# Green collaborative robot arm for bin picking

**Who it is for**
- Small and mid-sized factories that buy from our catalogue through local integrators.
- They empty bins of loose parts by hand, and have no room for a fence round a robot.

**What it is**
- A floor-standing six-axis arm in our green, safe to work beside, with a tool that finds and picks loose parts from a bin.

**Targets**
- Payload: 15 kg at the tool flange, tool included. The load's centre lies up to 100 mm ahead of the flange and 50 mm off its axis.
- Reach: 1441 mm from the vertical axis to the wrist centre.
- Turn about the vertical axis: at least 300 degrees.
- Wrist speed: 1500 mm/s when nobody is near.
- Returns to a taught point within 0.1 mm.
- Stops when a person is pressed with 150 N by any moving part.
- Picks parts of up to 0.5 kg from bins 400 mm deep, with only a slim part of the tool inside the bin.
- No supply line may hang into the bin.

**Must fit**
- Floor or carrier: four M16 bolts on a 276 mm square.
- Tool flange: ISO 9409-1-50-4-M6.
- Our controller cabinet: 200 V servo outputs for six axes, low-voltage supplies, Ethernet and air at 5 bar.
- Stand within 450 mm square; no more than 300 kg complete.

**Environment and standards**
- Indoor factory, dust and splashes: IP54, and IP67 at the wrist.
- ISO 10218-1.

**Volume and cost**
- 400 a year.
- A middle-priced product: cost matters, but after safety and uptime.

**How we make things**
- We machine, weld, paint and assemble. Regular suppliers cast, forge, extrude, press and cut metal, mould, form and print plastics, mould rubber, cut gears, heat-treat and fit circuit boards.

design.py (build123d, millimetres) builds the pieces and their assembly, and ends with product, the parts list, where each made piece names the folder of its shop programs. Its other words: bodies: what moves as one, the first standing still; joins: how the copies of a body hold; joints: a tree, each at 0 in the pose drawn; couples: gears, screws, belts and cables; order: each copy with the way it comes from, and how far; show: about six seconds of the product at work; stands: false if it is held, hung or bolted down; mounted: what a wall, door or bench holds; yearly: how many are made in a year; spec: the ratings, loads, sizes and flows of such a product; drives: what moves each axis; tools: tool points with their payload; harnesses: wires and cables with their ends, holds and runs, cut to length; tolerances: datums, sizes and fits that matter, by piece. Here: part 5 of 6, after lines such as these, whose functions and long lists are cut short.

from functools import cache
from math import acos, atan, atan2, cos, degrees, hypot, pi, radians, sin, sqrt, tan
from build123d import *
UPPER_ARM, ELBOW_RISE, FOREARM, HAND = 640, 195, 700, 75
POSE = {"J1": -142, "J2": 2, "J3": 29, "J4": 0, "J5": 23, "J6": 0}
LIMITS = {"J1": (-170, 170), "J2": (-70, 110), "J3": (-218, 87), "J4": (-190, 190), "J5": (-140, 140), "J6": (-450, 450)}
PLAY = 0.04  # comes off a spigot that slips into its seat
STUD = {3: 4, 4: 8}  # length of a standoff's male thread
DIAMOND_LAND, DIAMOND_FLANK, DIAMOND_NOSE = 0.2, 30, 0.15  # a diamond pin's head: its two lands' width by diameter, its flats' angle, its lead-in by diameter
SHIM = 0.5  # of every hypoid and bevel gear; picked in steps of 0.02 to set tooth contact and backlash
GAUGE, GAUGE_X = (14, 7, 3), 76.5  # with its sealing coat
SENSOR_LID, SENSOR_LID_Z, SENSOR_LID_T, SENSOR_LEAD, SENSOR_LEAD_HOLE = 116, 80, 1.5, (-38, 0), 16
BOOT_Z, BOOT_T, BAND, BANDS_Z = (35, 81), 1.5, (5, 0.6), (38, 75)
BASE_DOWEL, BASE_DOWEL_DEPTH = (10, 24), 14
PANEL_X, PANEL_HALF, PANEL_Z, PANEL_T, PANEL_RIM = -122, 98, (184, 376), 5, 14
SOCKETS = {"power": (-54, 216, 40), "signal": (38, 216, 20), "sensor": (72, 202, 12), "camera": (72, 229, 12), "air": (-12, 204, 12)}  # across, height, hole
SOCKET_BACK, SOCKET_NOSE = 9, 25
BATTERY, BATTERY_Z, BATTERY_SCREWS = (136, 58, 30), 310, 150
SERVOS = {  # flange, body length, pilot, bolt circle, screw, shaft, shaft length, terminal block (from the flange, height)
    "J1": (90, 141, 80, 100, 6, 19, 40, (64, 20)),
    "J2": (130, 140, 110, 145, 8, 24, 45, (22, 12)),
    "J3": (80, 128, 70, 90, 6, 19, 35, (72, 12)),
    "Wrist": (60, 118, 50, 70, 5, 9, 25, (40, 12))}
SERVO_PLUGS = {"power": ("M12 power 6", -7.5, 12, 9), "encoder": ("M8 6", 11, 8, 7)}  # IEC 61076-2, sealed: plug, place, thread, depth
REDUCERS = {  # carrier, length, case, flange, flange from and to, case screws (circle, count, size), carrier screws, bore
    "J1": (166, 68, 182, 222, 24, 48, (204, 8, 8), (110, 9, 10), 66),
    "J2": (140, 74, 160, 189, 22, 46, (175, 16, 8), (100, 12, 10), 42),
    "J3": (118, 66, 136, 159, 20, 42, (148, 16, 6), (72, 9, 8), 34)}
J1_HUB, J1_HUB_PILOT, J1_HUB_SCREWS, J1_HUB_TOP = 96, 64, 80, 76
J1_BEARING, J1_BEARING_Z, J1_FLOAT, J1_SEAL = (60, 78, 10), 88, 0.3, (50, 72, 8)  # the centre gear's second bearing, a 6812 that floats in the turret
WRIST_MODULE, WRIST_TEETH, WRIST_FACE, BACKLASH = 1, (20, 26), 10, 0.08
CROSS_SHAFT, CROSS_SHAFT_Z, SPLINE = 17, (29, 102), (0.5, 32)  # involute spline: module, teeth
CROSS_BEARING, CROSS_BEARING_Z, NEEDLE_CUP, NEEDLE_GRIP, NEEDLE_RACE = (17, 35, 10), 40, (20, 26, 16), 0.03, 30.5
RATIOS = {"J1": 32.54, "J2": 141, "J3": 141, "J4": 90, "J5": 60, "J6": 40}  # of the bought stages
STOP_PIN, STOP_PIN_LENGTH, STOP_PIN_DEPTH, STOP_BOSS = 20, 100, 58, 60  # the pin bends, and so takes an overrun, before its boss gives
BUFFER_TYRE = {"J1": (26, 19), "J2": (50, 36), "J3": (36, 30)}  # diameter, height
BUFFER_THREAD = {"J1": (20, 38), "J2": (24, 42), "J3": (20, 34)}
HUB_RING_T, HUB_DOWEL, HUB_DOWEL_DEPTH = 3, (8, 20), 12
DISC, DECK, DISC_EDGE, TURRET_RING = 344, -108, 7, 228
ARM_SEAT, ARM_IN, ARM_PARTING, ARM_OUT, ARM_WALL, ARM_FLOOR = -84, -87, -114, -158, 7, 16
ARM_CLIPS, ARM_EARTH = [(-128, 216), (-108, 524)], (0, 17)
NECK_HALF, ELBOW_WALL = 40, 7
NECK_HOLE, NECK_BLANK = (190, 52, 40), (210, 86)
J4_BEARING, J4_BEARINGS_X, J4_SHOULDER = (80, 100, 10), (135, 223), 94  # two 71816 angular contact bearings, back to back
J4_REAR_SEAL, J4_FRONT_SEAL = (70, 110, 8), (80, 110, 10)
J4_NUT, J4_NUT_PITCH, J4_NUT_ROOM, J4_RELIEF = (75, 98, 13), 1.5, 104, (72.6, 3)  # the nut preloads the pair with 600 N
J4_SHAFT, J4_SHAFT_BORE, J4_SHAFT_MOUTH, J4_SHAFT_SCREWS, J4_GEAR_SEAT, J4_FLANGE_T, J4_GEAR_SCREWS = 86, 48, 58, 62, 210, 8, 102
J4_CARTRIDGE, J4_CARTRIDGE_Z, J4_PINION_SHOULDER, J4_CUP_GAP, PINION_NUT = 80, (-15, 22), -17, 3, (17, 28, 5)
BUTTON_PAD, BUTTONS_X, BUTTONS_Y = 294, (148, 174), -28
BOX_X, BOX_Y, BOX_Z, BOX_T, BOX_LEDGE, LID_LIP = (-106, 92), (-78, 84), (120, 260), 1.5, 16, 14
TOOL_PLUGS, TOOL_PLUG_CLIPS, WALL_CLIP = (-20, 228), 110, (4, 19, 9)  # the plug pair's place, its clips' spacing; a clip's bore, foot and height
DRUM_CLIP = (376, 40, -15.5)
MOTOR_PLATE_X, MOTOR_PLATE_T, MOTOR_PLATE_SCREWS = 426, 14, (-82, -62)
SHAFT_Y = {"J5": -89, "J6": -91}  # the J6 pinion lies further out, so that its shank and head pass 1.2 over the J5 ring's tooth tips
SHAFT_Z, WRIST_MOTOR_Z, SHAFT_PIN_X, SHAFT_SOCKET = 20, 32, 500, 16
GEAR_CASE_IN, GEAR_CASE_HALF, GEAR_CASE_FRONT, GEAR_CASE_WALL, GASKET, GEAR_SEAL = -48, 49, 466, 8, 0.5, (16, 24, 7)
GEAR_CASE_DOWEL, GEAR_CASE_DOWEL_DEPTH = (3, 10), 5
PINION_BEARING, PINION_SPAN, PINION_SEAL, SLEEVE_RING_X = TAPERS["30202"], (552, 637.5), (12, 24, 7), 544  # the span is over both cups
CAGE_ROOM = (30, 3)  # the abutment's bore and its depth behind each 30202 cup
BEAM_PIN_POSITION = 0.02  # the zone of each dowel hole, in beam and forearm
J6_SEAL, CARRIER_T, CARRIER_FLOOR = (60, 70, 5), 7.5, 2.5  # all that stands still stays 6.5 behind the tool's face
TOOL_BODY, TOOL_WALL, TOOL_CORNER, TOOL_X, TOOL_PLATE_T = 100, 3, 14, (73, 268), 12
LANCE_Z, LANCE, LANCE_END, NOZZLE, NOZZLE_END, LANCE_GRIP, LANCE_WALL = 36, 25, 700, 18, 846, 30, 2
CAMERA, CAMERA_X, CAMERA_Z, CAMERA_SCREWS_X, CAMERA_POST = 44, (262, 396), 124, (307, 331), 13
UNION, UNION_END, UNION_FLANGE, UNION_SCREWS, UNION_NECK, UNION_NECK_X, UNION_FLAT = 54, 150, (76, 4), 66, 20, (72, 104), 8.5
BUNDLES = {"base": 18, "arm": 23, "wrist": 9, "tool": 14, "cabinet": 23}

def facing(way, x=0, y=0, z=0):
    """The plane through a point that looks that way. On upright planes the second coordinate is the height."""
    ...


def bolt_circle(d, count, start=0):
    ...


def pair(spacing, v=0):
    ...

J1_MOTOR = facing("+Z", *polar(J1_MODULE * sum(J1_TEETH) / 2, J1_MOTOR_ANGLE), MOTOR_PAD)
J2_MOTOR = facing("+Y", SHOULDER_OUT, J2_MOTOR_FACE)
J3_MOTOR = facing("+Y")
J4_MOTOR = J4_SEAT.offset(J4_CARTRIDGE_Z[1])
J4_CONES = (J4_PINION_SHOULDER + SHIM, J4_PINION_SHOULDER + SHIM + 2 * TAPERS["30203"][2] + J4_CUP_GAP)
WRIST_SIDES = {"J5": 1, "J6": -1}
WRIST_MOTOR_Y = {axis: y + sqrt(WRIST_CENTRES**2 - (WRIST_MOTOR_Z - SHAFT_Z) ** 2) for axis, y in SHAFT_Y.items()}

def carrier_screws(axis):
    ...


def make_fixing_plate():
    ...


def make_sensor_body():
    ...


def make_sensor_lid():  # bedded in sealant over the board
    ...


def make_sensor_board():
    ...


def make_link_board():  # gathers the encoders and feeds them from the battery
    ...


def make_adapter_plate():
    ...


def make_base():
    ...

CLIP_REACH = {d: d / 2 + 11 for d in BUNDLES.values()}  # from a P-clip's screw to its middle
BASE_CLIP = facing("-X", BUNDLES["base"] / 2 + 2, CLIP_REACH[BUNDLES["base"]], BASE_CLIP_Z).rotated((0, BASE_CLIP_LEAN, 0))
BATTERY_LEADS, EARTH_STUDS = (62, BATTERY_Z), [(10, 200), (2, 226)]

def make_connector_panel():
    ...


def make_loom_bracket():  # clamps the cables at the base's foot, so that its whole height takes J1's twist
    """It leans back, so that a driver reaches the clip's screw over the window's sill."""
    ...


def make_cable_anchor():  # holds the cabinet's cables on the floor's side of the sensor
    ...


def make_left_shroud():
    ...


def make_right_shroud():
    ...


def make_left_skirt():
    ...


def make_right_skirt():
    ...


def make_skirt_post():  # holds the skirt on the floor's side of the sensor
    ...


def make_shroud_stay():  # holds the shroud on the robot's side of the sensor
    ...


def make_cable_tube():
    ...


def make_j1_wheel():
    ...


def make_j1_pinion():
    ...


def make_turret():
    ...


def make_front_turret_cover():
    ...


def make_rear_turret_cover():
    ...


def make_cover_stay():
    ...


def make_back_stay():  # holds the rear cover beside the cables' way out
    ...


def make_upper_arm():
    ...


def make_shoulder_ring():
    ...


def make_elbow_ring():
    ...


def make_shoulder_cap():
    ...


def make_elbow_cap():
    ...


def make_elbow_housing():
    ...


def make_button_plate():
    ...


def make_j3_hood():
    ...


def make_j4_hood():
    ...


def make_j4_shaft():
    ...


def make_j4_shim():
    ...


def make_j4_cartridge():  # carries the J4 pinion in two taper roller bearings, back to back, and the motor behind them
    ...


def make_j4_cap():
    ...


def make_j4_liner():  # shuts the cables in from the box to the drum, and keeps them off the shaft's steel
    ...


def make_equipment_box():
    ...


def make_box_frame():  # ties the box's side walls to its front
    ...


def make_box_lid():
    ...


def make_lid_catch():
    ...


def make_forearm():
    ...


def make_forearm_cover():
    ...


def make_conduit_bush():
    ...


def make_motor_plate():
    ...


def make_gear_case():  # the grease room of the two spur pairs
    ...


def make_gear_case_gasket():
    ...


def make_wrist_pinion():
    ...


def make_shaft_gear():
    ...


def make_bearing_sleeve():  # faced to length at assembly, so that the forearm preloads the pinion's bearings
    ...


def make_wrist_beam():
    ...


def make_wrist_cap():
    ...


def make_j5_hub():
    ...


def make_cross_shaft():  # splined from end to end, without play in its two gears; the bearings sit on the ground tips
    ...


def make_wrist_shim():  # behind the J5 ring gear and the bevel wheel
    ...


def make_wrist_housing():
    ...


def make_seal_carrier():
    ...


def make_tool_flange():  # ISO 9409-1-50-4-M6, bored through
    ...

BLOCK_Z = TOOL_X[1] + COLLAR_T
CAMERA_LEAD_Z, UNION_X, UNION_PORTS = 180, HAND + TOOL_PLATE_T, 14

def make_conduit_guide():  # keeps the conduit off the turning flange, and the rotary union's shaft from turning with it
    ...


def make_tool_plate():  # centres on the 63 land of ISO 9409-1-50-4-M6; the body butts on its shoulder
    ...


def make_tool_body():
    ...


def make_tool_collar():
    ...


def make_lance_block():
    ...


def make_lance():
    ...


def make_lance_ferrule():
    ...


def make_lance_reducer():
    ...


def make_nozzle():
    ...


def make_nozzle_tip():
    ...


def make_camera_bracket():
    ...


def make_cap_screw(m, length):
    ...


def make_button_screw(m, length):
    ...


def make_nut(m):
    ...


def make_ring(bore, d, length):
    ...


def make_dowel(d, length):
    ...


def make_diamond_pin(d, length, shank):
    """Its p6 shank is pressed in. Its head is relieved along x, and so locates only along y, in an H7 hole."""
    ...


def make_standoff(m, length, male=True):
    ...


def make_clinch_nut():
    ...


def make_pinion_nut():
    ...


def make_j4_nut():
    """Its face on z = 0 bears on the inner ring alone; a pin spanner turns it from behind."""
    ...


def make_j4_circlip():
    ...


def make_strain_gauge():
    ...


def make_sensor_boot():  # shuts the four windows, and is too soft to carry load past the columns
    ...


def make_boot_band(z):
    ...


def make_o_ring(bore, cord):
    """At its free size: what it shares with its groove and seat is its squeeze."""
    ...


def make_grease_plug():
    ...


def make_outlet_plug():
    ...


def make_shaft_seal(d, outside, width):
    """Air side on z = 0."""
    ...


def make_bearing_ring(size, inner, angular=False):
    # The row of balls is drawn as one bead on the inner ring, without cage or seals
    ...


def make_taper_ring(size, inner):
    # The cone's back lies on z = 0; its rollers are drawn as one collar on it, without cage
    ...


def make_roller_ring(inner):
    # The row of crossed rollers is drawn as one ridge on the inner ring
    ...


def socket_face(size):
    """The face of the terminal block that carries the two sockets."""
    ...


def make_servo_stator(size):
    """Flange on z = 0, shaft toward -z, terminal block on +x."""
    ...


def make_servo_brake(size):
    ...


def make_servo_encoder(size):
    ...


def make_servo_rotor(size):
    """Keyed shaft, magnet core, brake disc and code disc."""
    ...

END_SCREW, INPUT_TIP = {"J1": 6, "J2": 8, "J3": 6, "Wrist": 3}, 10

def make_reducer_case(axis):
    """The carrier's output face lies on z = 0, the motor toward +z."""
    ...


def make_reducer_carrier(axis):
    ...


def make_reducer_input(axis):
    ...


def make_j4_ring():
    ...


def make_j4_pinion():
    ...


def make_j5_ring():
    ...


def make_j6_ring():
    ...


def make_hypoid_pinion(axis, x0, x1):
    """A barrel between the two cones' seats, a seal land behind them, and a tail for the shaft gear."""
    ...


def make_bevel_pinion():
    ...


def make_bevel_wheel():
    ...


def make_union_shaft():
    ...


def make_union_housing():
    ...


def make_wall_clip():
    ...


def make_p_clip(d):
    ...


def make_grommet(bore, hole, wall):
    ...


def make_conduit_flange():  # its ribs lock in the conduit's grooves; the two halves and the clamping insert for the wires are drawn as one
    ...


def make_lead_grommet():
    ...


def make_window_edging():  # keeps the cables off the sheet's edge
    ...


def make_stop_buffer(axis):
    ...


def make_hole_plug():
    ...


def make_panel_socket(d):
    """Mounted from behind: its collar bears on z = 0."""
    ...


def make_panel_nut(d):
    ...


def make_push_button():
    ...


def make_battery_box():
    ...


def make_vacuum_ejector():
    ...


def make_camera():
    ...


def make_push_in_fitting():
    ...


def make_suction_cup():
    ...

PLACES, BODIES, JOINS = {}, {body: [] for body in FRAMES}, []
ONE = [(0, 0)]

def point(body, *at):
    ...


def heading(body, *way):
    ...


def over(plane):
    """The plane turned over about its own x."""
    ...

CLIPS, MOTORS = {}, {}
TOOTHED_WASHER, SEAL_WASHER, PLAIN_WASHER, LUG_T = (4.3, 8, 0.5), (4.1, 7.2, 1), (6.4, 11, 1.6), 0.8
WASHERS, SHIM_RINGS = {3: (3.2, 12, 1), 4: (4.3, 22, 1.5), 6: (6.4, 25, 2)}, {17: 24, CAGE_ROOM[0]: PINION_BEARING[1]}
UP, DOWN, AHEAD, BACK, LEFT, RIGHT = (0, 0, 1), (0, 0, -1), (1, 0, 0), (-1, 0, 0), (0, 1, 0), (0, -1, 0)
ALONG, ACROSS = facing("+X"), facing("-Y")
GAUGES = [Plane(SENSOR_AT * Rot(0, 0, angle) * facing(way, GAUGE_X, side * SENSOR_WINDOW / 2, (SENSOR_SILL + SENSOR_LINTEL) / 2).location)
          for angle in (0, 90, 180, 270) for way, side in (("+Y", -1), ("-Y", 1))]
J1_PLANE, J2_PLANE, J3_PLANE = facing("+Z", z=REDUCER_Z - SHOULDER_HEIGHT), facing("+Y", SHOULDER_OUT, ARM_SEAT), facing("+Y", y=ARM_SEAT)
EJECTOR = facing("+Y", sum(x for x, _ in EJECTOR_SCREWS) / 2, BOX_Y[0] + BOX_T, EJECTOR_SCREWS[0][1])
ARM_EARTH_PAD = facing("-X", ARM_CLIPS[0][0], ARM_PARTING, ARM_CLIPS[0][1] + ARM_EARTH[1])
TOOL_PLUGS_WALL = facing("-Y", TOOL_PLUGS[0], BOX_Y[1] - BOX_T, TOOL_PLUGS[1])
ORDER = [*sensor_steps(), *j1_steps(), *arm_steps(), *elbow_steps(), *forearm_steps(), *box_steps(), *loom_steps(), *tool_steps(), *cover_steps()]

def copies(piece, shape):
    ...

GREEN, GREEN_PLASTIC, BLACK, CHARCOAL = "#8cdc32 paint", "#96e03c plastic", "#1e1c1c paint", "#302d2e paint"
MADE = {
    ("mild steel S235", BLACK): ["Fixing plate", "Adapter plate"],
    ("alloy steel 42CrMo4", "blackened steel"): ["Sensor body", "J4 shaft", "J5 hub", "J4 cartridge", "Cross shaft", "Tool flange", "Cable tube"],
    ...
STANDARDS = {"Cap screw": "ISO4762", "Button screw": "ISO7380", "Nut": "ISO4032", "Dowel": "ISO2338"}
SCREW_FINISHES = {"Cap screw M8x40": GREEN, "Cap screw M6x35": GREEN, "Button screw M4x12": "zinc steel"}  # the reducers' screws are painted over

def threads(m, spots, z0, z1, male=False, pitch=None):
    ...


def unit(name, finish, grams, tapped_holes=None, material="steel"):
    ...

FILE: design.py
def parts_list():
    pieces = {name: {"folder": name.lower().replace(" ", "_"), "material": material, "finish": finish} for (material, finish), names in MADE.items() for name in names}
    for name in [name for name in PLACES if name not in pieces]:
        kind, size = name.rsplit(" ", 1) if " " in name else (name, "")
        if kind in STANDARDS:
            pieces[name] = {"bought": f"{STANDARDS[kind]} {size}", "finish": SCREW_FINISHES.get(name, "blackened steel")}
        elif kind in ("Standoff", "Pillar"):
            m, length = map(int, size[1:].split("x"))
            foot = threads(m, ONE, 0, -STUD[m], male=True) if kind == "Standoff" else threads(m, ONE, 0, 10)
            pieces[name] = unit(f"hexagon standoff {size}, {'male' if kind == 'Standoff' else 'female'}-female", "zinc steel", round(0.027 * m * m * length), foot + threads(m, ONE, length, max(length - 10, 1.5)))
        elif kind == "Seal":
            bore, d, width = map(int, size.split("x"))
            pieces[name] = unit(f"rotary shaft seal {size.replace('x', ' x ')}, type A, nbr", "black rubber", round(0.001 * (d * d - bore * bore) * width), material="rubber")
        elif kind == "O ring":
            pieces[name] = {"bought": f"ORING {size}", "finish": "black rubber", "material": "rubber NBR"}
        elif kind == "P clip":
            pieces[name] = unit(f"rubber-lined P-clip {size} x 12", "zinc steel", 8)
        elif kind == "Large washer":
            pieces[name] = unit(f"shaft end washer {size}", "blackened steel", int(size[1:]) - 2)
        elif kind == "Shim ring":
            pieces[name] = unit(f"shim ring {size.replace('x', ' x ')} x {SHIM}, hardened steel", "steel", 1)
        elif kind == "Panel nut":
            d = int(size[1:])
            pieces[name] = unit(f"panel nut {size}", "nickel", d // 5, threads(d, ONE, 0, 3, pitch=1 if d == 12 else 1.5), "brass")
    for size, rating, grams in (("J1", "1.5 kW 4.8 N m", 4400), ("J2", "1.5 kW 7.2 N m", 7800), ("J3", "750 W 2.4 N m", 2900), ("Wrist", "500 W 1.2 N m", 1600)):
        name = f"AC servo motor 200 V {rating}, {SERVOS[size][0]} flange, with shaft seal, 24 V holding brake and absolute encoder"
        reach, m = SERVOS[size][6], END_SCREW[size]
        pieces |= {f"{size} motor stator": unit(name, BLACK, 0.56 * grams), f"{size} motor brake": unit(name, "aluminium", 0.18 * grams),
                   f"{size} motor encoder": unit(name, "#c0281e plastic", min(0.04 * grams, 90), material="PBT-GF30"),
                   f"{size} motor rotor": unit(name, "ground steel", 0.22 * grams, threads(m, ONE, -reach, 3 * m - reach))}
    for axis, size, grams in (("J1", "RV-50C hollow, 490 N m", 14600), ("J2", "RV-80N, 784 N m", 9300), ("J3", "RV-42N, 412 N m", 6300)):
        name, m = f"cycloidal reducer {size}, {RATIOS[axis]}:1, with main bearings and output seal", REDUCERS[axis][7][2]
        pieces |= {f"{axis} reducer case": unit(name, GREEN, 0.35 * grams), f"{axis} reducer carrier": unit(name, "ground steel", 0.6 * grams, threads(m, carrier_screws(axis), 0, 2.2 * m)),
                   f"{axis} reducer input": unit(name, "ground steel", 0.05 * grams, threads(5, bolt_circle(J1_HUB_SCREWS, 6), J1_HUB_TOP, REDUCERS[axis][1] + 0.2) * (axis == "J1"))}
    for axis, grams in (("J4", 480), ("J5", 230), ("J6", 140)):
        name = f"high-ratio hypoid reducer set {RATIOS[axis]}:1, lapped ring and pinion"
        pieces |= {f"{axis} hypoid ring": unit(name, "ground steel", grams, threads(4, bolt_circle(J4_GEAR_SCREWS, 8), J4_GEAR_SEAT - SHIM, J4_GEAR_SEAT - SHIM - 9) * (axis == "J4")),
                   f"{axis} hypoid pinion": unit(name, "ground steel", 85 if axis == "J4" else 270, threads(PINION_NUT[0], ONE, J4_CONES[1] - 2, J4_CONES[1] + PINION_NUT[2] - 0.2, True, 1) * (axis == "J4"))}
    for name, bought, grams in (("Bearing 71816", "thin section angular contact ball bearing 80 x 100 x 10, 25 degrees, 14 kN", 150), ("Crossed roller", "bolted crossed roller bearing 35 x 95 x 15, both rings drilled through", 620),
                                ("Bearing 6003", "deep groove ball bearing 6003, 17 x 35 x 10", 39), ("Needle bearing", "drawn cup needle bearing HK2016, 20 x 26 x 16, with inner ring 17 x 20 x 30.5", 38),
                                ("Bearing 30202", "precision tapered roller bearing 15 x 35 x 11.75, class P5", 55), ("Bearing 30203", "precision tapered roller bearing 17 x 40 x 13.25, class P5", 75),
                                ("Bearing 6812", "thin section ball bearing 60 x 78 x 10, radial, 11 kN", 105), ("Bearing 688", "deep groove ball bearing 688, 8 x 16 x 5, sealed", 4)):
        pieces |= {f"{name} {ring} ring": unit(bought, "ground steel", grams * share, material="bearing steel") for ring, share in (("inner", 0.6), ("outer", 0.4))}
    for name, bought, grams in (("power", "circular panel socket, 37 poles 13 A 250 V, M40 jam nut", 190), ("signal", "circular panel socket, 26 poles 3 A, M20 jam nut", 60), ("sensor", "M12 panel socket, 8 poles", 20),
                                ("camera", "M12 panel socket, X-coded", 20), ("air", "bulkhead push-in union 4 mm", 15)):
        d = SOCKETS[name][2]
        pieces[f"{name.capitalize()} socket"] = unit(bought + ", rear mounting", "nickel", grams, threads(d, ONE, 0, SOCKET_NOSE, True, 1 if d == 12 else 1.5), "brass")
    for axis, grams in (("J1", 125), ("J2", 330), ("J3", 175)):
        (m, length), (d, height) = BUFFER_THREAD[axis], BUFFER_TYRE[axis]
        pieces[f"{axis} buffer"] = unit(f"stop bolt M{m} x {length}, class 12.9, with a urethane tyre {d} x {height}", GREEN, grams, threads(m, ONE, 0, -length, True))
    for (d, length), shank in ((BASE_DOWEL, BASE_DOWEL_DEPTH), (HUB_DOWEL, HUB_DOWEL_DEPTH), (GEAR_CASE_DOWEL, GEAR_CASE_DOWEL_DEPTH)):
        name = f"diamond locating pin, hardened and ground, shank {d} p6 x {shank}, head {d - PLAY:g} x {length - shank}, lands {DIAMOND_LAND * d:g} wide"
        pieces[f"Diamond pin {d}x{length}"] = unit(name, "ground steel", round(0.005 * d * d * length, 1))
    union = "rotary union with one vacuum passage and a slip ring for Ethernet, 48 V 1 A, with leads"
    return pieces | {
        "Rotary union housing": unit(union, "aluminium", 260, threads(5, [(0, -UNION_PORTS)], UNION_END, UNION_END - 6), "aluminium"),
        "Rotary union shaft": unit(union, "aluminium", 120, material="aluminium"),
        "Bevel pinion": unit("ground bevel gear of a lapped pair, module 2, 28 teeth, splined bore", "ground steel", 150),
        "Bevel wheel": unit("ground bevel gear of a lapped pair, module 2, 34 teeth", "ground steel", 250),
        "Washer M6": unit("hardened washer ISO 7092 6.4 x 11 x 1.6, 300 HV", "blackened steel", 0.8),
        "Toothed washer": unit("toothed lock washer DIN 6797 A 4.3, for the earth stud", "zinc steel", 0.2),
        "Spring pin 3x16": unit("spring pin ISO 8752 3 x 16", "blackened steel", 0.5),
        "Clinch nut": {"bought": "CLINCH M3", "finish": "zinc steel"},
        "Stop pin": unit(f"spring pin ISO 8752 {STOP_PIN} x {STOP_PIN_LENGTH}", "blackened steel", 154, material="spring steel"),
        "Pinion nut": unit("self-locking slotted bearing nut M17 x 1", "zinc steel", 13, threads(PINION_NUT[0], ONE, 0, PINION_NUT[2], pitch=1)),
        "J4 nut": unit("self-locking precision bearing nut M75 x 1.5, with face holes", "blackened steel", 290, threads(J4_NUT[0], ONE, 0, J4_NUT[2], pitch=J4_NUT_PITCH)),
        "J4 circlip": unit("shaft circlip DIN 471 80 x 2.5", "blackened steel", 36, material="spring steel") | {"flexible": True},
        "Bonded washer": unit("bonded seal M4, 4.1 x 7.2 x 1, nitrile", "zinc steel", 0.2),
        "Window edging": unit("rubber edge trim for 1.5 mm sheet, 240 long", "black rubber", 3, material="rubber EPDM"),
        "Wall clip": unit("self-adhesive cable clip for 4 mm cable, 19 x 19", "black plastic", 1, material="PA6"),
        "Grease plug": unit("screw plug M8 x 1 with captive nitrile seal", "blackened steel", 4, threads(8, ONE, 0, -6, True, 1)),
        "Outlet plug": unit("taper screw plug DIN 906 M8 x 1, with sealant", "blackened steel", 2.5, threads(8, ONE, 0, -8, True, 1)),
        "Strain gauge": unit("sealed foil strain gauge rosette: one axial and one shear full bridge, 1 kOhm each, and a 47k thermistor, with screened lead", "#c8781e plastic", 0.5, material="PET"),
        "Sensor boot": unit("rubber duct sleeve 215 x 46 x 1.5", "black rubber", 58, material="rubber NBR"),
        **{f"{name} boot band": unit("worm drive hose clip 210 to 230 x 5, stainless", "steel", 20) for name in ("Lower", "Upper")},
        "Sensor grommet": unit("split rubber grommet 10 x 4 x 1.5", "black rubber", 1, material="rubber"),
        "Battery box": unit("battery box with 4 C cells, 6 V", "black plastic", 340, material="ABS"),
        "Status lamp": unit("dome pilot lamp 12 mm, amber LED 24 V 20 mA", "#f08c28 plastic", 10, threads(12, ONE, 0, -12, True, 1), "PC"),
        "Restart button": unit("dome push button 12 mm, momentary, 24 V", "white plastic", 10, threads(12, ONE, 0, -12, True, 1), "PC"),
        "Hole plug": unit("snap-in hole plug 50 mm", "black plastic", 7, material="LDPE"),
        "Conduit flange": unit("split flange fitting for corrugated conduit 17, with strain relief", "black plastic", 22, material="PA6"),
        "Lead grommet": unit("push-in rubber grommet 10 x 6", "black rubber", 0.4, material="rubber"),
        "Camera grommet": unit("split rubber grommet 20 x 4 x 3", "black rubber", 3, material="rubber"),
        "Vacuum ejector": unit("vacuum ejector with solenoid valve 24 V 1 W", "dark grey plastic", 110, threads(4, pair(40), 0, 10), "PBT-GF30"),
        "Push in fitting": unit("push-in fitting M5 for 4 mm tube", "nickel", 5, threads(5, ONE, 0, -4, True), "brass"),
        "Suction cup": unit("vacuum bellows cup 20 mm, M5", "light grey rubber", 5, threads(5, ONE, 0, -5, True), "silicone"),
        "Camera": unit("industrial camera with lens tube, power over Ethernet 3 W", CHARCOAL, 280, material="aluminium",
                       tapped_holes=[{"male": False, "d": 4, "pitch": 0.7, "from": [0, CAMERA_Z, z], "to": [0, CAMERA_Z + 8, z]} for z in CAMERA_SCREWS_X])}


# ================================================================ wiring
AXES = [f"J{k}" for k in range(1, 7)]
ENCODER_PINS = [net for axis in AXES for net in (f"{axis}_5V", "GND", f"{axis}_D+", f"{axis}_D-", "BACKUP", "EARTH")]
ELBOW_PINS = ["LAMP", "0V", "BUTTON_24V", "BUTTON", "VALVE", "0V", "EARTH"]
SIGNAL_PINS = ["+5V", "+5V", "GND", "GND", *[net for net in ENCODER_PINS if "_D" in net], "CELL_CHECK", "+24V", "0V", "LAMP", "BUTTON", "VALVE"]
SENSOR_PINS = ["VIN", "GND", "A_D+", "A_D-", "B_D+", "B_D-"]
CAMERA_CABLE, HOSE = {"kind": "Cat6 screened robot cable", "d": 4, "amps": 0.1}, {"kind": "PU hose", "d": 4}
TOOL_SOCKET = facing("+X", *TOOL_PLUGS_WALL.offset(WALL_CLIP[2]).origin)  # in the box, where the tool's cable plugs into the arm's


def gauge_pins(channel, column):
    """Excitation, axial bridge, shear bridge, thermistor, return and screen."""
    return [f"+5V_{channel}", *[f"{channel}{column}_{bridge}{sign}" for bridge in ("AXIAL", "SHEAR") for sign in "PN"], f"{channel}_TEMP", "GND", "GND"]


def end(on, by, body, plane, spot=(0, 0), **more):
    return {"on": on, "by": by, "at": point(body, *plane.from_local_coords(spot)), "out": heading(body, *plane.z_dir), "row": heading(body, *plane.x_dir), **more}


def socket_end(name, by, poles=0):
    """The contacts behind a socket of the panel stand in rings of six, twelve and eighteen."""
    u, v, d = SOCKETS[name]
    back, pitch = facing("+X", PANEL_X + SOCKET_BACK, -u, v), max(d / 8, 2.5)
    spots = ([(0, 0)] + [spot for ring in (1, 2, 3) for spot in bolt_circle(2 * ring * pitch, 6 * ring)])[:poles]
    pins = {str(k): point("base", *back.from_local_coords(spot)) for k, spot in enumerate(spots, 1)}
    return end(f"{name.capitalize()} socket-1", by, "base", back, **({"pins": pins} if pins else {}))


def hold(body, at, along, by=None):
    return {"at": point(body, *at), "along": heading(body, *along), **({"by": by} if by else {})}


def way(body, *points):
    return [point(body, *at) for at in points]


def covered(cover, *via):
    return {"via": via, "cover": cover}


def inline_plug(plane, mates):
    return {"by": "M12 8", "at": point("elbow", *plane.origin), "out": heading("elbow", *plane.z_dir), "body": "elbow", "mates": mates, "fitted_in_place": True}


def wall_clip(copy, side):
    return hold("elbow", TOOL_SOCKET.offset(side * TOOL_PLUG_CLIPS / 2).origin, AHEAD, f"Wall clip-{copy}")


def arm_harness():
    ends = {"power": socket_end("power", "solder", 37), "air": socket_end("air", "fitting"), "network": socket_end("camera", "lead"),
            **{name: {"board": "Link board-1", "ref": ref} for name, ref in (("arm encoders", "J1"), ("wrist encoders", "J5"), ("elbow", "J4"))},
            **{name: end(on, "solder", "elbow", facing("-Z", x, BUTTONS_Y, BUTTON_PAD + BOX_T - 12), pitch=3)
               for name, on, x in zip(("lamp", "button"), ("Status lamp-1", "Restart button-1"), BUTTONS_X)},
            "valve": end("Vacuum ejector-1", "lead", "elbow", EJECTOR.offset(32), (-17, 0)),
            "pressure": end("Vacuum ejector-1", "fitting", "elbow", EJECTOR.offset(18), (6, -4)),
            **{name: end(f"Toothed washer-{k}", "ring M4", "base", facing("+Z", PANEL_X + TOOTHED_WASHER[2], -u, v))
               for k, (name, (u, v)) in enumerate(zip(("earth", "bond"), EARTH_STUDS), 1)},
            "arm earth": end("Toothed washer-3", "ring M4", "upper arm", facing("+Z", *ARM_EARTH_PAD.offset(TOOTHED_WASHER[2]).origin), row=heading("upper arm", *BACK)),
            "fan": {"by": "strip", **hold("elbow", (-48, 22, 160), (0, -0.9, -0.4)), "body": "elbow"},
            "tool socket": inline_plug(TOOL_SOCKET, "Tool line.plug")}
    wires = [[net, f"fan.{k + 1}", f"{('lamp', 'button', 'valve')[k // 2]}.{k % 2 + 1}", f"AWG26 {('brown', 'blue')[k % 2]} PTFE", 0.05] for k, net in enumerate(ELBOW_PINS[:6])]
    wires += [["PE", *between, "AWG16 green-yellow PTFE"] for between in (("power.37", "earth.1"), ("bond.1", "arm earth.1"))]
    cables = [{**HOSE, "from": "air", "to": "pressure"}, {**CAMERA_CABLE, "from": "network", "to": "tool socket"},
              {"kind": "7x0.08 screened robot cable", "d": 4, "from": "elbow", "to": "fan",
               "cores": [[net, str(pin), str(pin), colour, 0.05] for pin, (net, colour) in enumerate(zip(ELBOW_PINS, ("brown", "blue", "red", "black", "green", "white", "grey")), 1)]}]
    for k, (axis, gauge, amps) in enumerate(zip(AXES, (16, 16, 20, 22, 22, 22), (6.5, 7, 3.8, 2.7, 2.7, 2.7))):
        size, copy, body, plane = MOTORS[axis]
        angled = {"exit": heading(body, *BACK)} if axis in WRIST_SIDES else {}
        for kind, (plug, u, *_) in SERVO_PLUGS.items():
            ends[f"{axis} {kind}"] = end(f"{size} motor stator-{copy}", plug, body, Plane(plane.location * socket_face(size).location), (u, 0), keyed="numbered sleeve", **angled)
        cores = [("U", "red"), ("V", "white"), ("W", "black"), ("PE", "green-yellow"), ("BRAKE+", "orange"), ("BRAKE-", "blue")]
        wires += [[f"{axis}_{net}", f"power.{6 * k + pin}", f"{axis} power.{pin}", f"AWG{22 if pin > 4 else gauge} {colour} PTFE", (amps, amps, amps, 0, 0.5, 0.5)[pin - 1]]
                  for pin, (net, colour) in enumerate(cores, 1)]
        cables.append({"kind": "3x2x0.08 twisted pair screened robot cable", "d": 4, "from": ("arm encoders", "wrist encoders")[k // 3], "to": f"{axis} encoder",  # the sixth pin takes the screen's drain
                       "cores": [[ENCODER_PINS[6 * k + pin], str(6 * (k % 3) + pin + 1), str(pin + 1), colour, 0.1 * (pin < 2)]
                                 for pin, colour in enumerate(("red", "black", "green", "white", "brown", "grey"))]})
    holds = {**{name: CLIPS[name] for name in ("base", "turret", "deck", "arm foot", "arm head", "box wrist", "drum")},
             "column": hold("base", BASE_CLIP.from_local_coords((CLIP_REACH[BUNDLES["base"]], -12, BUNDLES["base"] / 2 + 2)), BASE_CLIP.y_dir), "mouth": hold("turret", (0, 0, DECK), UP),
             "shoulder": hold("turret", (-104, -15, -63), (-0.8, -0.6, 0)), "cover": hold("turret", (-146, 38, -30), AHEAD),
             "tee": hold("upper arm", (-143, ARM_PARTING - CLIP_REACH[BUNDLES["arm"]], ARM_CLIPS[0][1] + 30), UP),
             "flange": hold("elbow", (NECK_HOLE[0], ELBOW_WALL - NECK_HALF, NECK_HOLE[1]), LEFT, "Conduit flange-1"), "neck": hold("elbow", (NECK_HOLE[0], -24, NECK_HOLE[1]), LEFT),
             "window": hold("elbow", (144, 30, 8), (-0.6, 0.7, -0.3)), "lights": hold("elbow", (132, -19, 288), AHEAD),
             "box": hold("elbow", (-34, 66, 186), (-0.7, -0.7, 0)), "wall": wall_clip(2, 1), "wrist": hold("forearm", (DRUM_CLIP[0] + 14, 13.5, 0), AHEAD)}
    slack = lambda y, z: way("base", (-30, 1.1 * y, z + 14), (4, 1.2 * y, z - 14), (-40, 0.9 * y, 186), (-42, 0.5 * y, 156), (-24, 0.2 * y, 138))
    loop = lambda side, y: way("forearm", (424, y, 20 * side), (400, y + 6, 42 * side), (340, y, 44 * side), (322, 0, 38 * side))
    runs = [  # wires and cables lie loose through J1, so that each twists by itself; from there on they run in closed conduit or sleeve
        ["power", 85, "earth"], covered("sleeve", "power", 290, *slack(48, 230), "column"),
        *[[name, length, *slack(y, z), "column"] for name, length, y, z in (
            ("air", 280, 36, 226), ("bond", 290, -26, 230), ("network", 305, -56, 232), ("arm encoders", 345, -44, 256), ("wrist encoders", 340, -32, 256), ("elbow", 325, 56, 256))],
        ["column", 12, "base", 366, "mouth"],
        covered("sleeve", "mouth", 96, "turret", 35, "shoulder"),
        covered("conduit 12", "shoulder", 258, *way("turret", (-176, -44, -60), (-216, 0, -44), (-184, 36, -32)), "cover"),
        covered("sleeve", "cover", 36, "J1 power"), ["cover", 56, "J1 encoder"], covered("sleeve", "cover", 106, "J2 power"), ["cover", 130, "J2 encoder"],
        covered("conduit 17", "shoulder", 103, "deck",
                535, *way("turret", (20, -196, -84), (86, -212, 10), (16, -184, 120)), "arm foot", 30, "tee",
                282, *way("upper arm", (-141, ARM_PARTING - 22, 370)), "arm head",
                564, *way("upper arm", (-100, -156, 624), (-30, -210, 655)), *way("elbow", (84, -214, 40), (175, -136, 52)), "flange"),
        ["tee", 32, "arm earth"], covered("sleeve", "flange", 9, "neck", 50, "J4 power"), ["neck", 63, "J4 encoder"],
        covered("sleeve", "neck", 90, "window", 70, "J3 power"), ["window", 85, "J3 encoder"],
        covered("conduit 14", "window", 345, *way("elbow", (116, 84, 30), (96, 104, 100), (62, 108, 168), (0, 92, 188)), "box"),
        ["box", 57, "fan"], ["fan", 75, "valve"],
        covered("sleeve", "fan", 415, *way("elbow", (-20, 0, 150), (26, 60, 190), (40, 96, 200), (102, 88, 240), (102, 50, 284), (102, 4, 293)), "lights"),
        ["lights", 24, "lamp"], ["lights", 55, *way("elbow", (156, -18, 279)), "button"],
        ["box", 150, "pressure"], covered("sleeve", "box", 122, *way("elbow", (-80, 20, 184)), "box wrist"),
        ["box", 215, *way("elbow", (-40, 30, 186), (22, 26, 196), (64, 46, 218)), "wall", 15, "tool socket"],
        covered("sleeve", "box wrist", 452, *way("forearm", (130, 6, -16), (230, 12, -6)), "drum", 14, "wrist"),
        *[covered("sleeve", "wrist", 230, *loop(side, 30), f"{axis} power") for axis, side in WRIST_SIDES.items()],  # service loops
        *[["wrist", 230, *loop(side, 22), f"{axis} encoder"] for axis, side in WRIST_SIDES.items()]]
    return {"name": "Arm", "after": "Vacuum ejector-1", "ends": ends, "holds": holds, "runs": runs, "wires": wires, "cables": cables}


def tool_harnesses():
    """The conduit ends in the rotary union's shaft, which stays with the wrist: J6 twists nothing. It swivels there, so J4 twists only the cable and hose inside it."""
    front = ALONG.offset(UNION_END)
    return [
        {"name": "Tool line", "after": "Rotary union shaft-1",
         "ends": {"plug": inline_plug(over(TOOL_SOCKET), "Arm.tool socket"), "vacuum": end("Vacuum ejector-1", "fitting", "elbow", EJECTOR.offset(18), (20, 6)),
                  "union": end("Rotary union shaft-1", "lead", "wrist", facing("-X", UNION_NECK_X[1]))},
         "holds": {"wall": wall_clip(1, -1), "box tool": CLIPS["box tool"], "neck": hold("wrist", (UNION_NECK_X[0] + 8, 0, 0), AHEAD, "Rotary union shaft-1")},
         "runs": [["plug", 15, "wall", 150, *way("elbow", (-98, 44, 222), (-76, 4, 208)), "box tool"], ["vacuum", 135, *way("elbow", (-88, -30, 182), (-66, -6, 203)), "box tool"],
                  covered("conduit 10", "box tool", 848, *way("forearm", (240, -6, 4), (306, -8, 6), (380, -6, 0), (456, 0, 0), (590, 0, -14), (690, 0, 2)), "neck"), ["neck", 24, "union"]],
         "cables": [{**CAMERA_CABLE, "from": "plug", "to": "union"}, {**HOSE, "from": "vacuum", "to": "union"}]},
        {"name": "Camera lead", "after": "Tool body-1",
         "ends": {"union": end("Rotary union housing-1", "lead", "tool", front, (0, UNION_PORTS)),
                  "camera": end("Camera-1", "M12 8", "tool", facing("-X", CAMERA_X[0], 0, CAMERA_Z + CAMERA / 2), after="@camera")},
         "holds": {"grommet": hold("tool", (CAMERA_LEAD_Z, 0, TOOL_BODY / 2 - 1), UP, "Camera grommet-1")},
         "runs": [["union", 53, "grommet", 125, "camera"]], "cables": [{**CAMERA_CABLE, "from": "union", "to": "camera"}]},
        {"name": "Lance hose", "after": "Tool body-1",  # its coil lets it be pushed into the lance's fitting before the collar goes on
         "ends": {"union": end("Push in fitting-1", "fitting", "tool", front.offset(17), (0, -UNION_PORTS)),
                  "lance": end("Push in fitting-2", "fitting", "tool", facing("-X", BLOCK_Z - 17, 0, LANCE_Z))},
         "runs": [["union", 230, *way("tool", (196, 20, -28), (212, 30, 10), (222, -6, 0), (232, -28, 10), (246, -8, 30)), "lance"]],
         "cables": [{**HOSE, "from": "union", "to": "lance"}]}]


def gauge_harness(k):
    """Gauge k lies in a window's side; its plug is the nearest on the board."""
    plug = (k - 1) % 8 + 1
    lead = Plane(GAUGES[k].location * Rot(0, 0, 180 * (k % 2)) * facing("+X", GAUGE[0] / 2, 0, GAUGE[2] / 2).location)
    colours = ("red", "green", "white", "yellow", "blue", "brown", "black", "grey")
    return {"name": f"Gauge {k + 1}", "after": "Sensor board-1", "runs": [["gauge", 72, "board"]],
            "ends": {"gauge": end(f"Strain gauge-{k + 1}", "lead", "base", lead), "board": {"board": "Sensor board-1", "ref": f"J{plug}", "keyed": "numbered sleeve"}},
            "cables": [{"kind": "4x2x0.05 twisted pair screened cable", "d": 2.6, "from": "gauge", "to": "board",
                        "cores": [[net, str(pin), str(pin), colours[pin - 1], 0.01] for pin, net in enumerate(gauge_pins("BA"[plug % 2], (plug + 1) // 2), 1)]}]}


def panel_harness(name, after, outer, board, ref, nets, gauge, *via):
    return {"name": name, "after": after, "ends": {"panel": outer, "board": {"board": board, "ref": ref}}, "runs": [covered("twisted", "panel", *via, "board")],
            "wires": [[net, f"panel.{pin}", f"board.{pin}", f"AWG{gauge} {'black' if net in ('GND', '0V') else 'red' if pin < 3 else 'white'} PTFE", 0.3 * (pin < 3)] for pin, net in enumerate(nets, 1)]}


# Supplies, all from the controller's cabinet, whose two contactors and stop circuit cut the motor power and drop the brakes:
#   200 V AC servo amplifier, six axes, power socket -> harness Arm -> motors: J1 6.5 A (20 peak), J2 7 A (21), J3 3.8 A (12), J4 to J6 2.7 A (8), each with its earth
#   24 V brake outputs, 0.5 A each, power socket -> harness Arm -> the six brakes
#   5 V 1 A and six serial lines, signal socket -> harness Signal -> link board -> harness Arm -> the six encoders; 6 V from the battery box, fused 0.1 A, keeps their counts
#   24 V 0.2 A in and out, signal socket -> link board -> harness Arm -> status lamp, restart button and the ejector's valve
#   12 V 0.25 A and two RS-485 channels, sensor socket -> harness Sensor -> sensor board -> four rosettes a channel; a contact over 150 N on either opens the stop circuit
#   48 V 0.1 A over Ethernet, camera socket -> harness Arm -> tool socket in the box -> rotary union -> camera; air at 5 bar, air socket -> ejector -> rotary union -> lance
#   Earth, power socket -> the panel's studs -> upper arm; the cables' screens meet the panel through the link board's mounting pads
HARNESSES = [
    arm_harness(),
    *tool_harnesses(),
    *[gauge_harness(k) for k in range(8)],
    panel_harness("Signal", "Battery box-1", socket_end("signal", "solder", len(SIGNAL_PINS)), "Link board-1", "J2", SIGNAL_PINS, 26, 85),
    panel_harness("Sensor", "Sensor board-1", socket_end("sensor", "solder", 6), "Sensor board-1", "J9", SENSOR_PINS, 26, 380, *way("base", (-60, -74, 196), (20, -80, 196), (62, -52, 196), (20, -36, 180), (0, -40, 150), (0, -38, 108), (0, -20, 90))),
    panel_harness("Battery", "Battery box-1", end("Battery box-1", "lead", "base", facing("+X", PANEL_X - PANEL_T, -BATTERY_LEADS[0], BATTERY_Z), pitch=2), "Link board-1", "J3", ["CELLS", "GND"], 24, 48)]

if __name__ == "__main__":
    assembly = Compound(children=[
        *copies("Fixing plate", make_fixing_plate()),  # Fixing plate
        *copies("Sensor body", make_sensor_body()),  # Sensor body
        *copies("Strain gauge", make_strain_gauge()),  # Strain gauge
        *copies("Sensor boot", make_sensor_boot()),  # Sensor boot
        *copies("Lower boot band", make_boot_band(BANDS_Z[0])),  # Lower boot band
        *copies("Upper boot band", make_boot_band(BANDS_Z[1])),  # Upper boot band
        *copies("Sensor lid", make_sensor_lid()),  # Sensor lid
        *copies("Sensor grommet", make_grommet(4, SENSOR_LEAD_HOLE, SENSOR_LID_T)),  # Sensor grommet
        *copies("Standoff M3x8", make_standoff(3, 8)),  # Standoff M3x8
        *copies("Sensor board", make_sensor_board()),  # Sensor board
        *copies("Adapter plate", make_adapter_plate()),  # Adapter plate
        *copies("Dowel 10x24", make_dowel(*BASE_DOWEL)),  # Dowel 10x24
        *copies("Diamond pin 10x24", make_diamond_pin(*BASE_DOWEL, BASE_DOWEL_DEPTH)),  # Diamond pin 10x24
        *copies("Turret", make_turret()),  # Turret
        *copies("Seal 50x72x8", make_shaft_seal(*J1_SEAL)),  # Seal 50x72x8
        *copies("O ring 183x1.5", make_o_ring(183, 1.5)),  # O ring 183x1.5
        *copies("J1 reducer case", make_reducer_case("J1")),  # J1 reducer case
        *copies("J1 reducer carrier", make_reducer_carrier("J1")),  # J1 reducer carrier
        *copies("J1 reducer input", make_reducer_input("J1")),  # J1 reducer input
        *copies("J1 wheel", make_j1_wheel()),  # J1 wheel
        *copies("Bearing 6812 outer ring", make_bearing_ring(J1_BEARING, inner=False)),  # Bearing 6812 outer ring
        *copies("Bearing 6812 inner ring", make_bearing_ring(J1_BEARING, inner=True)),  # Bearing 6812 inner ring
        *copies("J1 buffer", make_stop_buffer("J1")),  # J1 buffer
        *copies("J2 buffer", make_stop_buffer("J2")),  # J2 buffer
        *copies("J3 buffer", make_stop_buffer("J3")),  # J3 buffer
        *copies("O ring 73x2", make_o_ring(73, 2)),  # O ring 73x2
        *copies("Base", make_base()),  # Base
        *copies("Cable tube", make_cable_tube()),  # Cable tube
        *copies("Stop pin", make_ring(STOP_PIN - 8, STOP_PIN, STOP_PIN_LENGTH)),  # Stop pin
        *copies("Shroud stay", make_shroud_stay()),  # Shroud stay
        *copies("Grease plug", make_grease_plug()),  # Grease plug
        *copies("P clip 18", make_p_clip(18)),  # P clip 18
        *copies("P clip 23", make_p_clip(23)),  # P clip 23
        *copies("O ring 81x1.5", make_o_ring(81, 1.5)),  # O ring 81x1.5
        *copies("J1 motor stator", make_servo_stator("J1")),  # J1 motor stator
        *copies("J1 motor brake", make_servo_brake("J1")),  # J1 motor brake
        *copies("J1 motor encoder", make_servo_encoder("J1")),  # J1 motor encoder
        *copies("J1 motor rotor", make_servo_rotor("J1")),  # J1 motor rotor
        *copies("J1 pinion", make_j1_pinion()),  # J1 pinion
        *copies("Large washer M6", make_ring(*WASHERS[6])),  # Large washer M6
        *copies("O ring 161x1.5", make_o_ring(161, 1.5)),  # O ring 161x1.5
        *copies("J2 reducer case", make_reducer_case("J2")),  # J2 reducer case
        *copies("J2 reducer carrier", make_reducer_carrier("J2")),  # J2 reducer carrier
        *copies("J2 reducer input", make_reducer_input("J2")),  # J2 reducer input
        *copies("O ring 49x2", make_o_ring(49, 2)),  # O ring 49x2
        *copies("O ring 111x1.5", make_o_ring(111, 1.5)),  # O ring 111x1.5
        *copies("J2 motor stator", make_servo_stator("J2")),  # J2 motor stator
        *copies("J2 motor brake", make_servo_brake("J2")),  # J2 motor brake
        *copies("J2 motor encoder", make_servo_encoder("J2")),  # J2 motor encoder
        *copies("J2 motor rotor", make_servo_rotor("J2")),  # J2 motor rotor
        *copies("Upper arm", make_upper_arm()),  # Upper arm
        *copies("O ring 119x1.5", make_o_ring(119, 1.5)),  # O ring 119x1.5
        *copies("Shoulder cap", make_shoulder_cap()),  # Shoulder cap
        *copies("Hole plug", make_hole_plug()),  # Hole plug
        *copies("Outlet plug", make_outlet_plug()),  # Outlet plug
        *copies("Diamond pin 8x20", make_diamond_pin(*HUB_DOWEL, HUB_DOWEL_DEPTH)),  # Diamond pin 8x20
        *copies("Shoulder ring", make_shoulder_ring()),  # Shoulder ring
        *copies("Elbow ring", make_elbow_ring()),  # Elbow ring
        *copies("Elbow housing", make_elbow_housing()),  # Elbow housing
        *copies("O ring 137x1.5", make_o_ring(137, 1.5)),  # O ring 137x1.5
        *copies("J3 reducer case", make_reducer_case("J3")),  # J3 reducer case
        *copies("J3 reducer carrier", make_reducer_carrier("J3")),  # J3 reducer carrier
        *copies("J3 reducer input", make_reducer_input("J3")),  # J3 reducer input
        *copies("O ring 41x2", make_o_ring(41, 2)),  # O ring 41x2
        *copies("O ring 71x1.5", make_o_ring(71, 1.5)),  # O ring 71x1.5
        *copies("J3 motor stator", make_servo_stator("J3")),  # J3 motor stator
        *copies("J3 motor brake", make_servo_brake("J3")),  # J3 motor brake
        *copies("J3 motor encoder", make_servo_encoder("J3")),  # J3 motor encoder
        *copies("J3 motor rotor", make_servo_rotor("J3")),  # J3 motor rotor
        *copies("Bearing 71816 outer ring", make_bearing_ring(J4_BEARING, inner=False, angular=True)),  # Bearing 71816 outer ring
        *copies("Bearing 71816 inner ring", make_bearing_ring(J4_BEARING, inner=True)),  # Bearing 71816 inner ring
        *copies("J4 shaft", make_j4_shaft()),  # J4 shaft
        *copies("J4 hypoid ring", make_j4_ring()),  # J4 hypoid ring

        *copies("O ring 125x1.5", make_o_ring(125, 1.5)),  # O ring 125x1.5
        *copies("J4 cap", make_j4_cap()),  # J4 cap
        *copies("J4 circlip", make_j4_circlip()),  # J4 circlip
        *copies("J4 nut", make_j4_nut()),  # J4 nut
        *copies("J4 liner", make_j4_liner()),  # J4 liner
        *copies("Seal 80x110x10", make_shaft_seal(*J4_FRONT_SEAL)),  # Seal 80x110x10
        *copies("Seal 70x110x8", make_shaft_seal(*J4_REAR_SEAL)),  # Seal 70x110x8
        *copies("J4 hypoid pinion", make_j4_pinion()),  # J4 hypoid pinion
        *copies("J4 shim", make_j4_shim()),  # J4 shim
        *copies("J4 cartridge", make_j4_cartridge()),  # J4 cartridge
        *copies("Bearing 30203 outer ring", make_taper_ring("30203", inner=False)),  # Bearing 30203 outer ring
        *copies("Bearing 30203 inner ring", make_taper_ring("30203", inner=True)),  # Bearing 30203 inner ring
        *copies("Shim ring 17x24", make_ring(17, SHIM_RINGS[17], SHIM)),  # Shim ring 17x24
        *copies("Washer M6", make_ring(*PLAIN_WASHER)),  # Washer M6
        *copies("O ring 51x1.5", make_o_ring(51, 1.5)),  # O ring 51x1.5
        *copies("Wrist motor stator", make_servo_stator("Wrist")),  # Wrist motor stator
        *copies("Wrist motor brake", make_servo_brake("Wrist")),  # Wrist motor brake
        *copies("Wrist motor encoder", make_servo_encoder("Wrist")),  # Wrist motor encoder
        *copies("Wrist motor rotor", make_servo_rotor("Wrist")),  # Wrist motor rotor
        *copies("Conduit flange", make_conduit_flange()),  # Conduit flange
        *copies("Button plate", make_button_plate()),  # Button plate
        *copies("Status lamp", make_push_button()),  # Status lamp
        *copies("Restart button", make_push_button()),  # Restart button
        *copies("Panel nut M12", make_panel_nut(12)),  # Panel nut M12
        *copies("O ring 87x1.5", make_o_ring(87, 1.5)),  # O ring 87x1.5
        *copies("Elbow cap", make_elbow_cap()),  # Elbow cap
        *copies("Forearm", make_forearm()),  # Forearm
        *copies("Standoff M4x20", make_standoff(4, 20)),  # Standoff M4x20
        *copies("P clip 9", make_p_clip(9)),  # P clip 9
        *copies("Conduit bush", make_conduit_bush()),  # Conduit bush
        *copies("Wrist beam", make_wrist_beam()),  # Wrist beam
        *copies("Dowel 6x12", make_dowel(6, 12)),  # Dowel 6x12
        *copies("Seal 58x72x8", make_shaft_seal(58, 72, 8)),  # Seal 58x72x8
        *copies("Crossed roller outer ring", make_roller_ring(inner=False)),  # Crossed roller outer ring
        *copies("Crossed roller inner ring", make_roller_ring(inner=True)),  # Crossed roller inner ring
        *copies("Wrist shim", make_wrist_shim()),  # Wrist shim
        *copies("Dowel 4x12", make_dowel(4, 12)),  # Dowel 4x12
        *copies("Wrist housing", make_wrist_housing()),  # Wrist housing
        *copies("Seal 32x42x7", make_shaft_seal(32, 42, 7)),  # Seal 32x42x7
        *copies("O ring 96x1.5", make_o_ring(96, 1.5)),  # O ring 96x1.5
        *copies("Tool flange", make_tool_flange()),  # Tool flange
        *copies("Seal carrier", make_seal_carrier()),  # Seal carrier
        *copies("Seal 60x70x5", make_shaft_seal(*J6_SEAL)),  # Seal 60x70x5
        *copies("Bevel wheel", make_bevel_wheel()),  # Bevel wheel
        *copies("Bonded washer", make_ring(*SEAL_WASHER)),  # Bonded washer
        *copies("O ring 63x1.5", make_o_ring(63, 1.5)),  # O ring 63x1.5
        *copies("Cross shaft", make_cross_shaft()),  # Cross shaft
        *copies("Bevel pinion", make_bevel_pinion()),  # Bevel pinion
        *copies("Bearing 6003 outer ring", make_bearing_ring(CROSS_BEARING, inner=False)),  # Bearing 6003 outer ring
        *copies("Bearing 6003 inner ring", make_bearing_ring(CROSS_BEARING, inner=True)),  # Bearing 6003 inner ring
        *copies("Needle bearing outer ring", make_ring(NEEDLE_CUP[0] + 0.03, *NEEDLE_CUP[1:])),  # Needle bearing outer ring
        *copies("Needle bearing inner ring", make_ring(CROSS_SHAFT, NEEDLE_CUP[0], NEEDLE_RACE)),  # Needle bearing inner ring
        *copies("J5 hub", make_j5_hub()),  # J5 hub
        *copies("J5 hypoid ring", make_j5_ring()),  # J5 hypoid ring
        *copies("Shaft gear", make_shaft_gear()),  # Shaft gear
        *copies("J5 hypoid pinion", make_hypoid_pinion("J5", FOREARM - 42, FOREARM - 28)),  # J5 hypoid pinion
        *copies("Bearing 30202 outer ring", make_taper_ring("30202", inner=False)),  # Bearing 30202 outer ring
        *copies("Bearing 30202 inner ring", make_taper_ring("30202", inner=True)),  # Bearing 30202 inner ring
        *copies("Shim ring 30x35", make_ring(CAGE_ROOM[0], PINION_BEARING[1] - 0.1, SHIM)),  # Shim ring 30x35
        *copies("Seal 12x24x7", make_shaft_seal(*PINION_SEAL)),  # Seal 12x24x7
        *copies("O ring 32x1.5", make_o_ring(32, 1.5)),  # O ring 32x1.5
        *copies("Pinion nut", make_pinion_nut()),  # Pinion nut
        *copies("Bearing sleeve", make_bearing_sleeve()),  # Bearing sleeve
        *copies("Spring pin 3x16", make_ring(1.8, 3, 16)),  # Spring pin 3x16
        *copies("J6 hypoid pinion", make_hypoid_pinion("J6", FOREARM - 25, FOREARM - 9)),  # J6 hypoid pinion
        *copies("J6 hypoid ring", make_j6_ring()),  # J6 hypoid ring
        *copies("Large washer M4", make_ring(*WASHERS[4])),  # Large washer M4
        *copies("O ring 94x1.5", make_o_ring(94, 1.5)),  # O ring 94x1.5
        *copies("Wrist cap", make_wrist_cap()),  # Wrist cap
        *copies("Motor plate", make_motor_plate()),  # Motor plate
        *copies("Gear case", make_gear_case()),  # Gear case
        *copies("Gear case gasket", make_gear_case_gasket()),  # Gear case gasket
        *copies("Dowel 3x10", make_dowel(*GEAR_CASE_DOWEL)),  # Dowel 3x10
        *copies("Diamond pin 3x10", make_diamond_pin(*GEAR_CASE_DOWEL, GEAR_CASE_DOWEL_DEPTH)),  # Diamond pin 3x10
        *copies("Seal 16x24x7", make_shaft_seal(*GEAR_SEAL)),  # Seal 16x24x7
        *copies("Bearing 688 outer ring", make_bearing_ring((8, 16, 5), inner=False)),  # Bearing 688 outer ring
        *copies("Bearing 688 inner ring", make_bearing_ring((8, 16, 5), inner=True)),  # Bearing 688 inner ring
        *copies("Wrist pinion", make_wrist_pinion()),  # Wrist pinion
        *copies("Large washer M3", make_ring(*WASHERS[3])),  # Large washer M3
        *copies("Pillar M4x60", make_standoff(4, 60, male=False)),  # Pillar M4x60
        *copies("Pillar M4x70", make_standoff(4, 70, male=False)),  # Pillar M4x70
        *copies("P clip 14", make_p_clip(14)),  # P clip 14
        *copies("Equipment box", make_equipment_box()),  # Equipment box
        *copies("Box frame", make_box_frame()),  # Box frame
        *copies("Clinch nut", make_clinch_nut()),  # Clinch nut
        *copies("Wall clip", make_wall_clip()),  # Wall clip
        *copies("Window edging", make_window_edging()),  # Window edging
        *copies("Vacuum ejector", make_vacuum_ejector()),  # Vacuum ejector
        *copies("Tool plate", make_tool_plate()),  # Tool plate
        *copies("Conduit guide", make_conduit_guide()),  # Conduit guide
        *copies("Rotary union housing", make_union_housing()),  # Rotary union housing
        *copies("Rotary union shaft", make_union_shaft()),  # Rotary union shaft
        *copies("Tool body", make_tool_body()),  # Tool body
        *copies("Camera grommet", make_grommet(4, 20, TOOL_WALL)),  # Camera grommet
        *copies("Lance block", make_lance_block()),  # Lance block
        *copies("Push in fitting", make_push_in_fitting()),  # Push in fitting
        *copies("Tool collar", make_tool_collar()),  # Tool collar
        *copies("Lance", make_lance()),  # Lance
        *copies("Lance ferrule", make_lance_ferrule()),  # Lance ferrule
        *copies("Lance reducer", make_lance_reducer()),  # Lance reducer
        *copies("Nozzle", make_nozzle()),  # Nozzle
        *copies("Nozzle tip", make_nozzle_tip()),  # Nozzle tip
        *copies("Suction cup", make_suction_cup()),  # Suction cup
        *copies("Camera bracket", make_camera_bracket()),  # Camera bracket
        *copies("Camera", make_camera()),  # Camera
        *copies("Power socket", make_panel_socket(SOCKETS["power"][2])),  # Power socket
        *copies("Panel nut M40", make_panel_nut(40)),  # Panel nut M40
        *copies("Signal socket", make_panel_socket(SOCKETS["signal"][2])),  # Signal socket
        *copies("Panel nut M20", make_panel_nut(20)),  # Panel nut M20
        *copies("Sensor socket", make_panel_socket(SOCKETS["sensor"][2])),  # Sensor socket
        *copies("Camera socket", make_panel_socket(SOCKETS["camera"][2])),  # Camera socket
        *copies("Air socket", make_panel_socket(SOCKETS["air"][2])),  # Air socket
        *copies("Connector panel", make_connector_panel()),  # Connector panel
        *copies("Toothed washer", make_ring(*TOOTHED_WASHER)),  # Toothed washer
        *copies("Nut M4", make_nut(4)),  # Nut M4
        *copies("Lead grommet", make_lead_grommet()),  # Lead grommet
        *copies("Link board", make_link_board()),  # Link board
        *copies("Battery box", make_battery_box()),  # Battery box
        *copies("Loom bracket", make_loom_bracket()),  # Loom bracket
        *copies("Cable anchor", make_cable_anchor()),  # Cable anchor
        *copies("Forearm cover", make_forearm_cover()),  # Forearm cover
        *copies("J3 hood", make_j3_hood()),  # J3 hood
        *copies("Standoff M4x75", make_standoff(4, 75)),  # Standoff M4x75
        *copies("J4 hood", make_j4_hood()),  # J4 hood
        *copies("Box lid", make_box_lid()),  # Box lid
        *copies("Lid catch", make_lid_catch()),  # Lid catch
        *copies("Cover stay", make_cover_stay()),  # Cover stay
        *copies("Back stay", make_back_stay()),  # Back stay
        *copies("Front turret cover", make_front_turret_cover()),  # Front turret cover
        *copies("Rear turret cover", make_rear_turret_cover()),  # Rear turret cover
        *copies("Skirt post", make_skirt_post()),  # Skirt post
        *copies("Standoff M4x60", make_standoff(4, 60)),  # Standoff M4x60
        *copies("Left skirt", make_left_skirt()),  # Left skirt
        *copies("Right skirt", make_right_skirt()),  # Right skirt
        *copies("Left shroud", make_left_shroud()),  # Left shroud
        *copies("Right shroud", make_right_shroud()),  # Right shroud
        *copies("Cap screw M16x50", make_cap_screw(16, 50)),  # Cap screw M16x50
        *copies("Cap screw M3x6", make_cap_screw(3, 6)),  # Cap screw M3x6
        *copies("Cap screw M10x30", make_cap_screw(10, 30)),  # Cap screw M10x30
        *copies("Cap screw M5x12", make_cap_screw(5, 12)),  # Cap screw M5x12
        *copies("Cap screw M8x40", make_cap_screw(8, 40)),  # Cap screw M8x40
        *copies("Cap screw M4x10", make_cap_screw(4, 10)),  # Cap screw M4x10
        *copies("Cap screw M10x40", make_cap_screw(10, 40)),  # Cap screw M10x40
        *copies("Cap screw M6x16", make_cap_screw(6, 16)),  # Cap screw M6x16
        *copies("Cap screw M6x18", make_cap_screw(6, 18)),  # Cap screw M6x18
        *copies("Cap screw M8x20", make_cap_screw(8, 20)),  # Cap screw M8x20
        *copies("Cap screw M8x50", make_cap_screw(8, 50)),  # Cap screw M8x50
        *copies("Cap screw M4x8", make_cap_screw(4, 8)),  # Cap screw M4x8
        *copies("Cap screw M3x25", make_cap_screw(3, 25)),  # Cap screw M3x25
        *copies("Cap screw M6x35", make_cap_screw(6, 35)),  # Cap screw M6x35
        *copies("Cap screw M6x20", make_cap_screw(6, 20)),  # Cap screw M6x20
        *copies("Cap screw M6x50", make_cap_screw(6, 50)),  # Cap screw M6x50
        *copies("Cap screw M4x12", make_cap_screw(4, 12)),  # Cap screw M4x12
        *copies("Cap screw M5x25", make_cap_screw(5, 25)),  # Cap screw M5x25
        *copies("Cap screw M5x16", make_cap_screw(5, 16)),  # Cap screw M5x16
        *copies("Button screw M3x8", make_button_screw(3, 8)),  # Button screw M3x8
        *copies("Cap screw M8x35", make_cap_screw(8, 35)),  # Cap screw M8x35
        *copies("Cap screw M6x25", make_cap_screw(6, 25)),  # Cap screw M6x25
        *copies("Cap screw M4x20", make_cap_screw(4, 20)),  # Cap screw M4x20
        *copies("Cap screw M4x35", make_cap_screw(4, 35)),  # Cap screw M4x35
        *copies("Cap screw M4x25", make_cap_screw(4, 25)),  # Cap screw M4x25
        *copies("Button screw M4x10", make_button_screw(4, 10)),  # Button screw M4x10
        *copies("Cap screw M3x8", make_cap_screw(3, 8)),  # Cap screw M3x8
        *copies("Cap screw M6x30", make_cap_screw(6, 30)),  # Cap screw M6x30
        *copies("Cap screw M5x40", make_cap_screw(5, 40)),  # Cap screw M5x40
        *copies("Cap screw M4x16", make_cap_screw(4, 16)),  # Cap screw M4x16
        *copies("Button screw M4x8", make_button_screw(4, 8)),  # Button screw M4x8
        *copies("Cap screw M6x12", make_cap_screw(6, 12)),  # Cap screw M6x12
        *copies("Button screw M3x6", make_button_screw(3, 6)),  # Button screw M3x6
        *copies("Cap screw M3x10", make_cap_screw(3, 10)),  # Cap screw M3x10
        *copies("Button screw M4x6", make_button_screw(4, 6)),  # Button screw M4x6
        *copies("Button screw M4x12", make_button_screw(4, 12)),  # Button screw M4x12
        *copies("Button screw M5x8", make_button_screw(5, 8)),  # Button screw M5x8
        *copies("Button screw M6x16", make_button_screw(6, 16)),  # Button screw M6x16
    ])


def hinge(name, on, moves, plane):
    span = {"range": [limit - POSE[name] for limit in LIMITS[name]]} if name in LIMITS else {}
    return {"name": name, "type": "hinge", "on": on, "moves": moves, "at": point(moves, *plane.origin), "axis": heading(moves, *plane.z_dir), **span}


def couple(follows, drive, ratio, *between, bought=False):
    return {"follows": follows, "drive": drive, "ratio": ratio, "between": between, **({"unit": True} if bought else {})}


def drive(joint, motor, rated, peak, speed, copy=1, **more):
    return {"joint": joint, "by": [f"{motor} motor stator-{copy}", f"{motor} motor rotor-{copy}"], "rated": rated, "peak": peak, "speed": speed, "brake": True, **more}


def dowel_pair(face, spots, d):
    """Both holes are reamed in the set-up that cuts their face."""
    return {"features": [{"at": list(face.from_local_coords((*spot, -d / 2))), "d": d, "size": "H7", "position": BEAM_PIN_POSITION} for spot in spots]}


WRIST_SPUR = -WRIST_TEETH[1] / WRIST_TEETH[0]
product = {
    "name": "Collaborative robot, 15 kg and 1441 mm, with bin-picking tool",
    "yearly": 400,
    "pieces": parts_list(),
    "bodies": BODIES,
    "joins": JOINS,  # every screw also gets locking compound, which seals those of the J2 and J3 motors and of the J5 bearing
    "joints": [
        hinge("J1", "base", "turret", Plane.XY), hinge("J2", "turret", "upper arm", facing("+Y")), hinge("J3", "upper arm", "elbow", facing("+Y")),
        hinge("J4", "elbow", "forearm", ALONG), hinge("J5", "forearm", "wrist", facing("+Y")), hinge("J6", "wrist", "tool", ALONG),
        hinge("J1 wheel", "turret", "J1 wheel", J1_PLANE), hinge("J1 rotor", "turret", "J1 rotor", J1_MOTOR), hinge("J2 rotor", "turret", "J2 rotor", J2_MOTOR),
        hinge("J3 rotor", "elbow", "J3 rotor", J3_MOTOR), hinge("J4 rotor", "elbow", "J4 rotor", J4_MOTOR), hinge("cross shaft", "wrist", "cross shaft", ACROSS),
        *[hinge(f"{axis} {part}", "forearm", f"{axis} {part}", facing("+X", MOTOR_PLATE_X, y, side * z))
          for axis, side in WRIST_SIDES.items() for part, y, z in (("shaft", SHAFT_Y[axis], SHAFT_Z), ("rotor", WRIST_MOTOR_Y[axis], WRIST_MOTOR_Z))]],
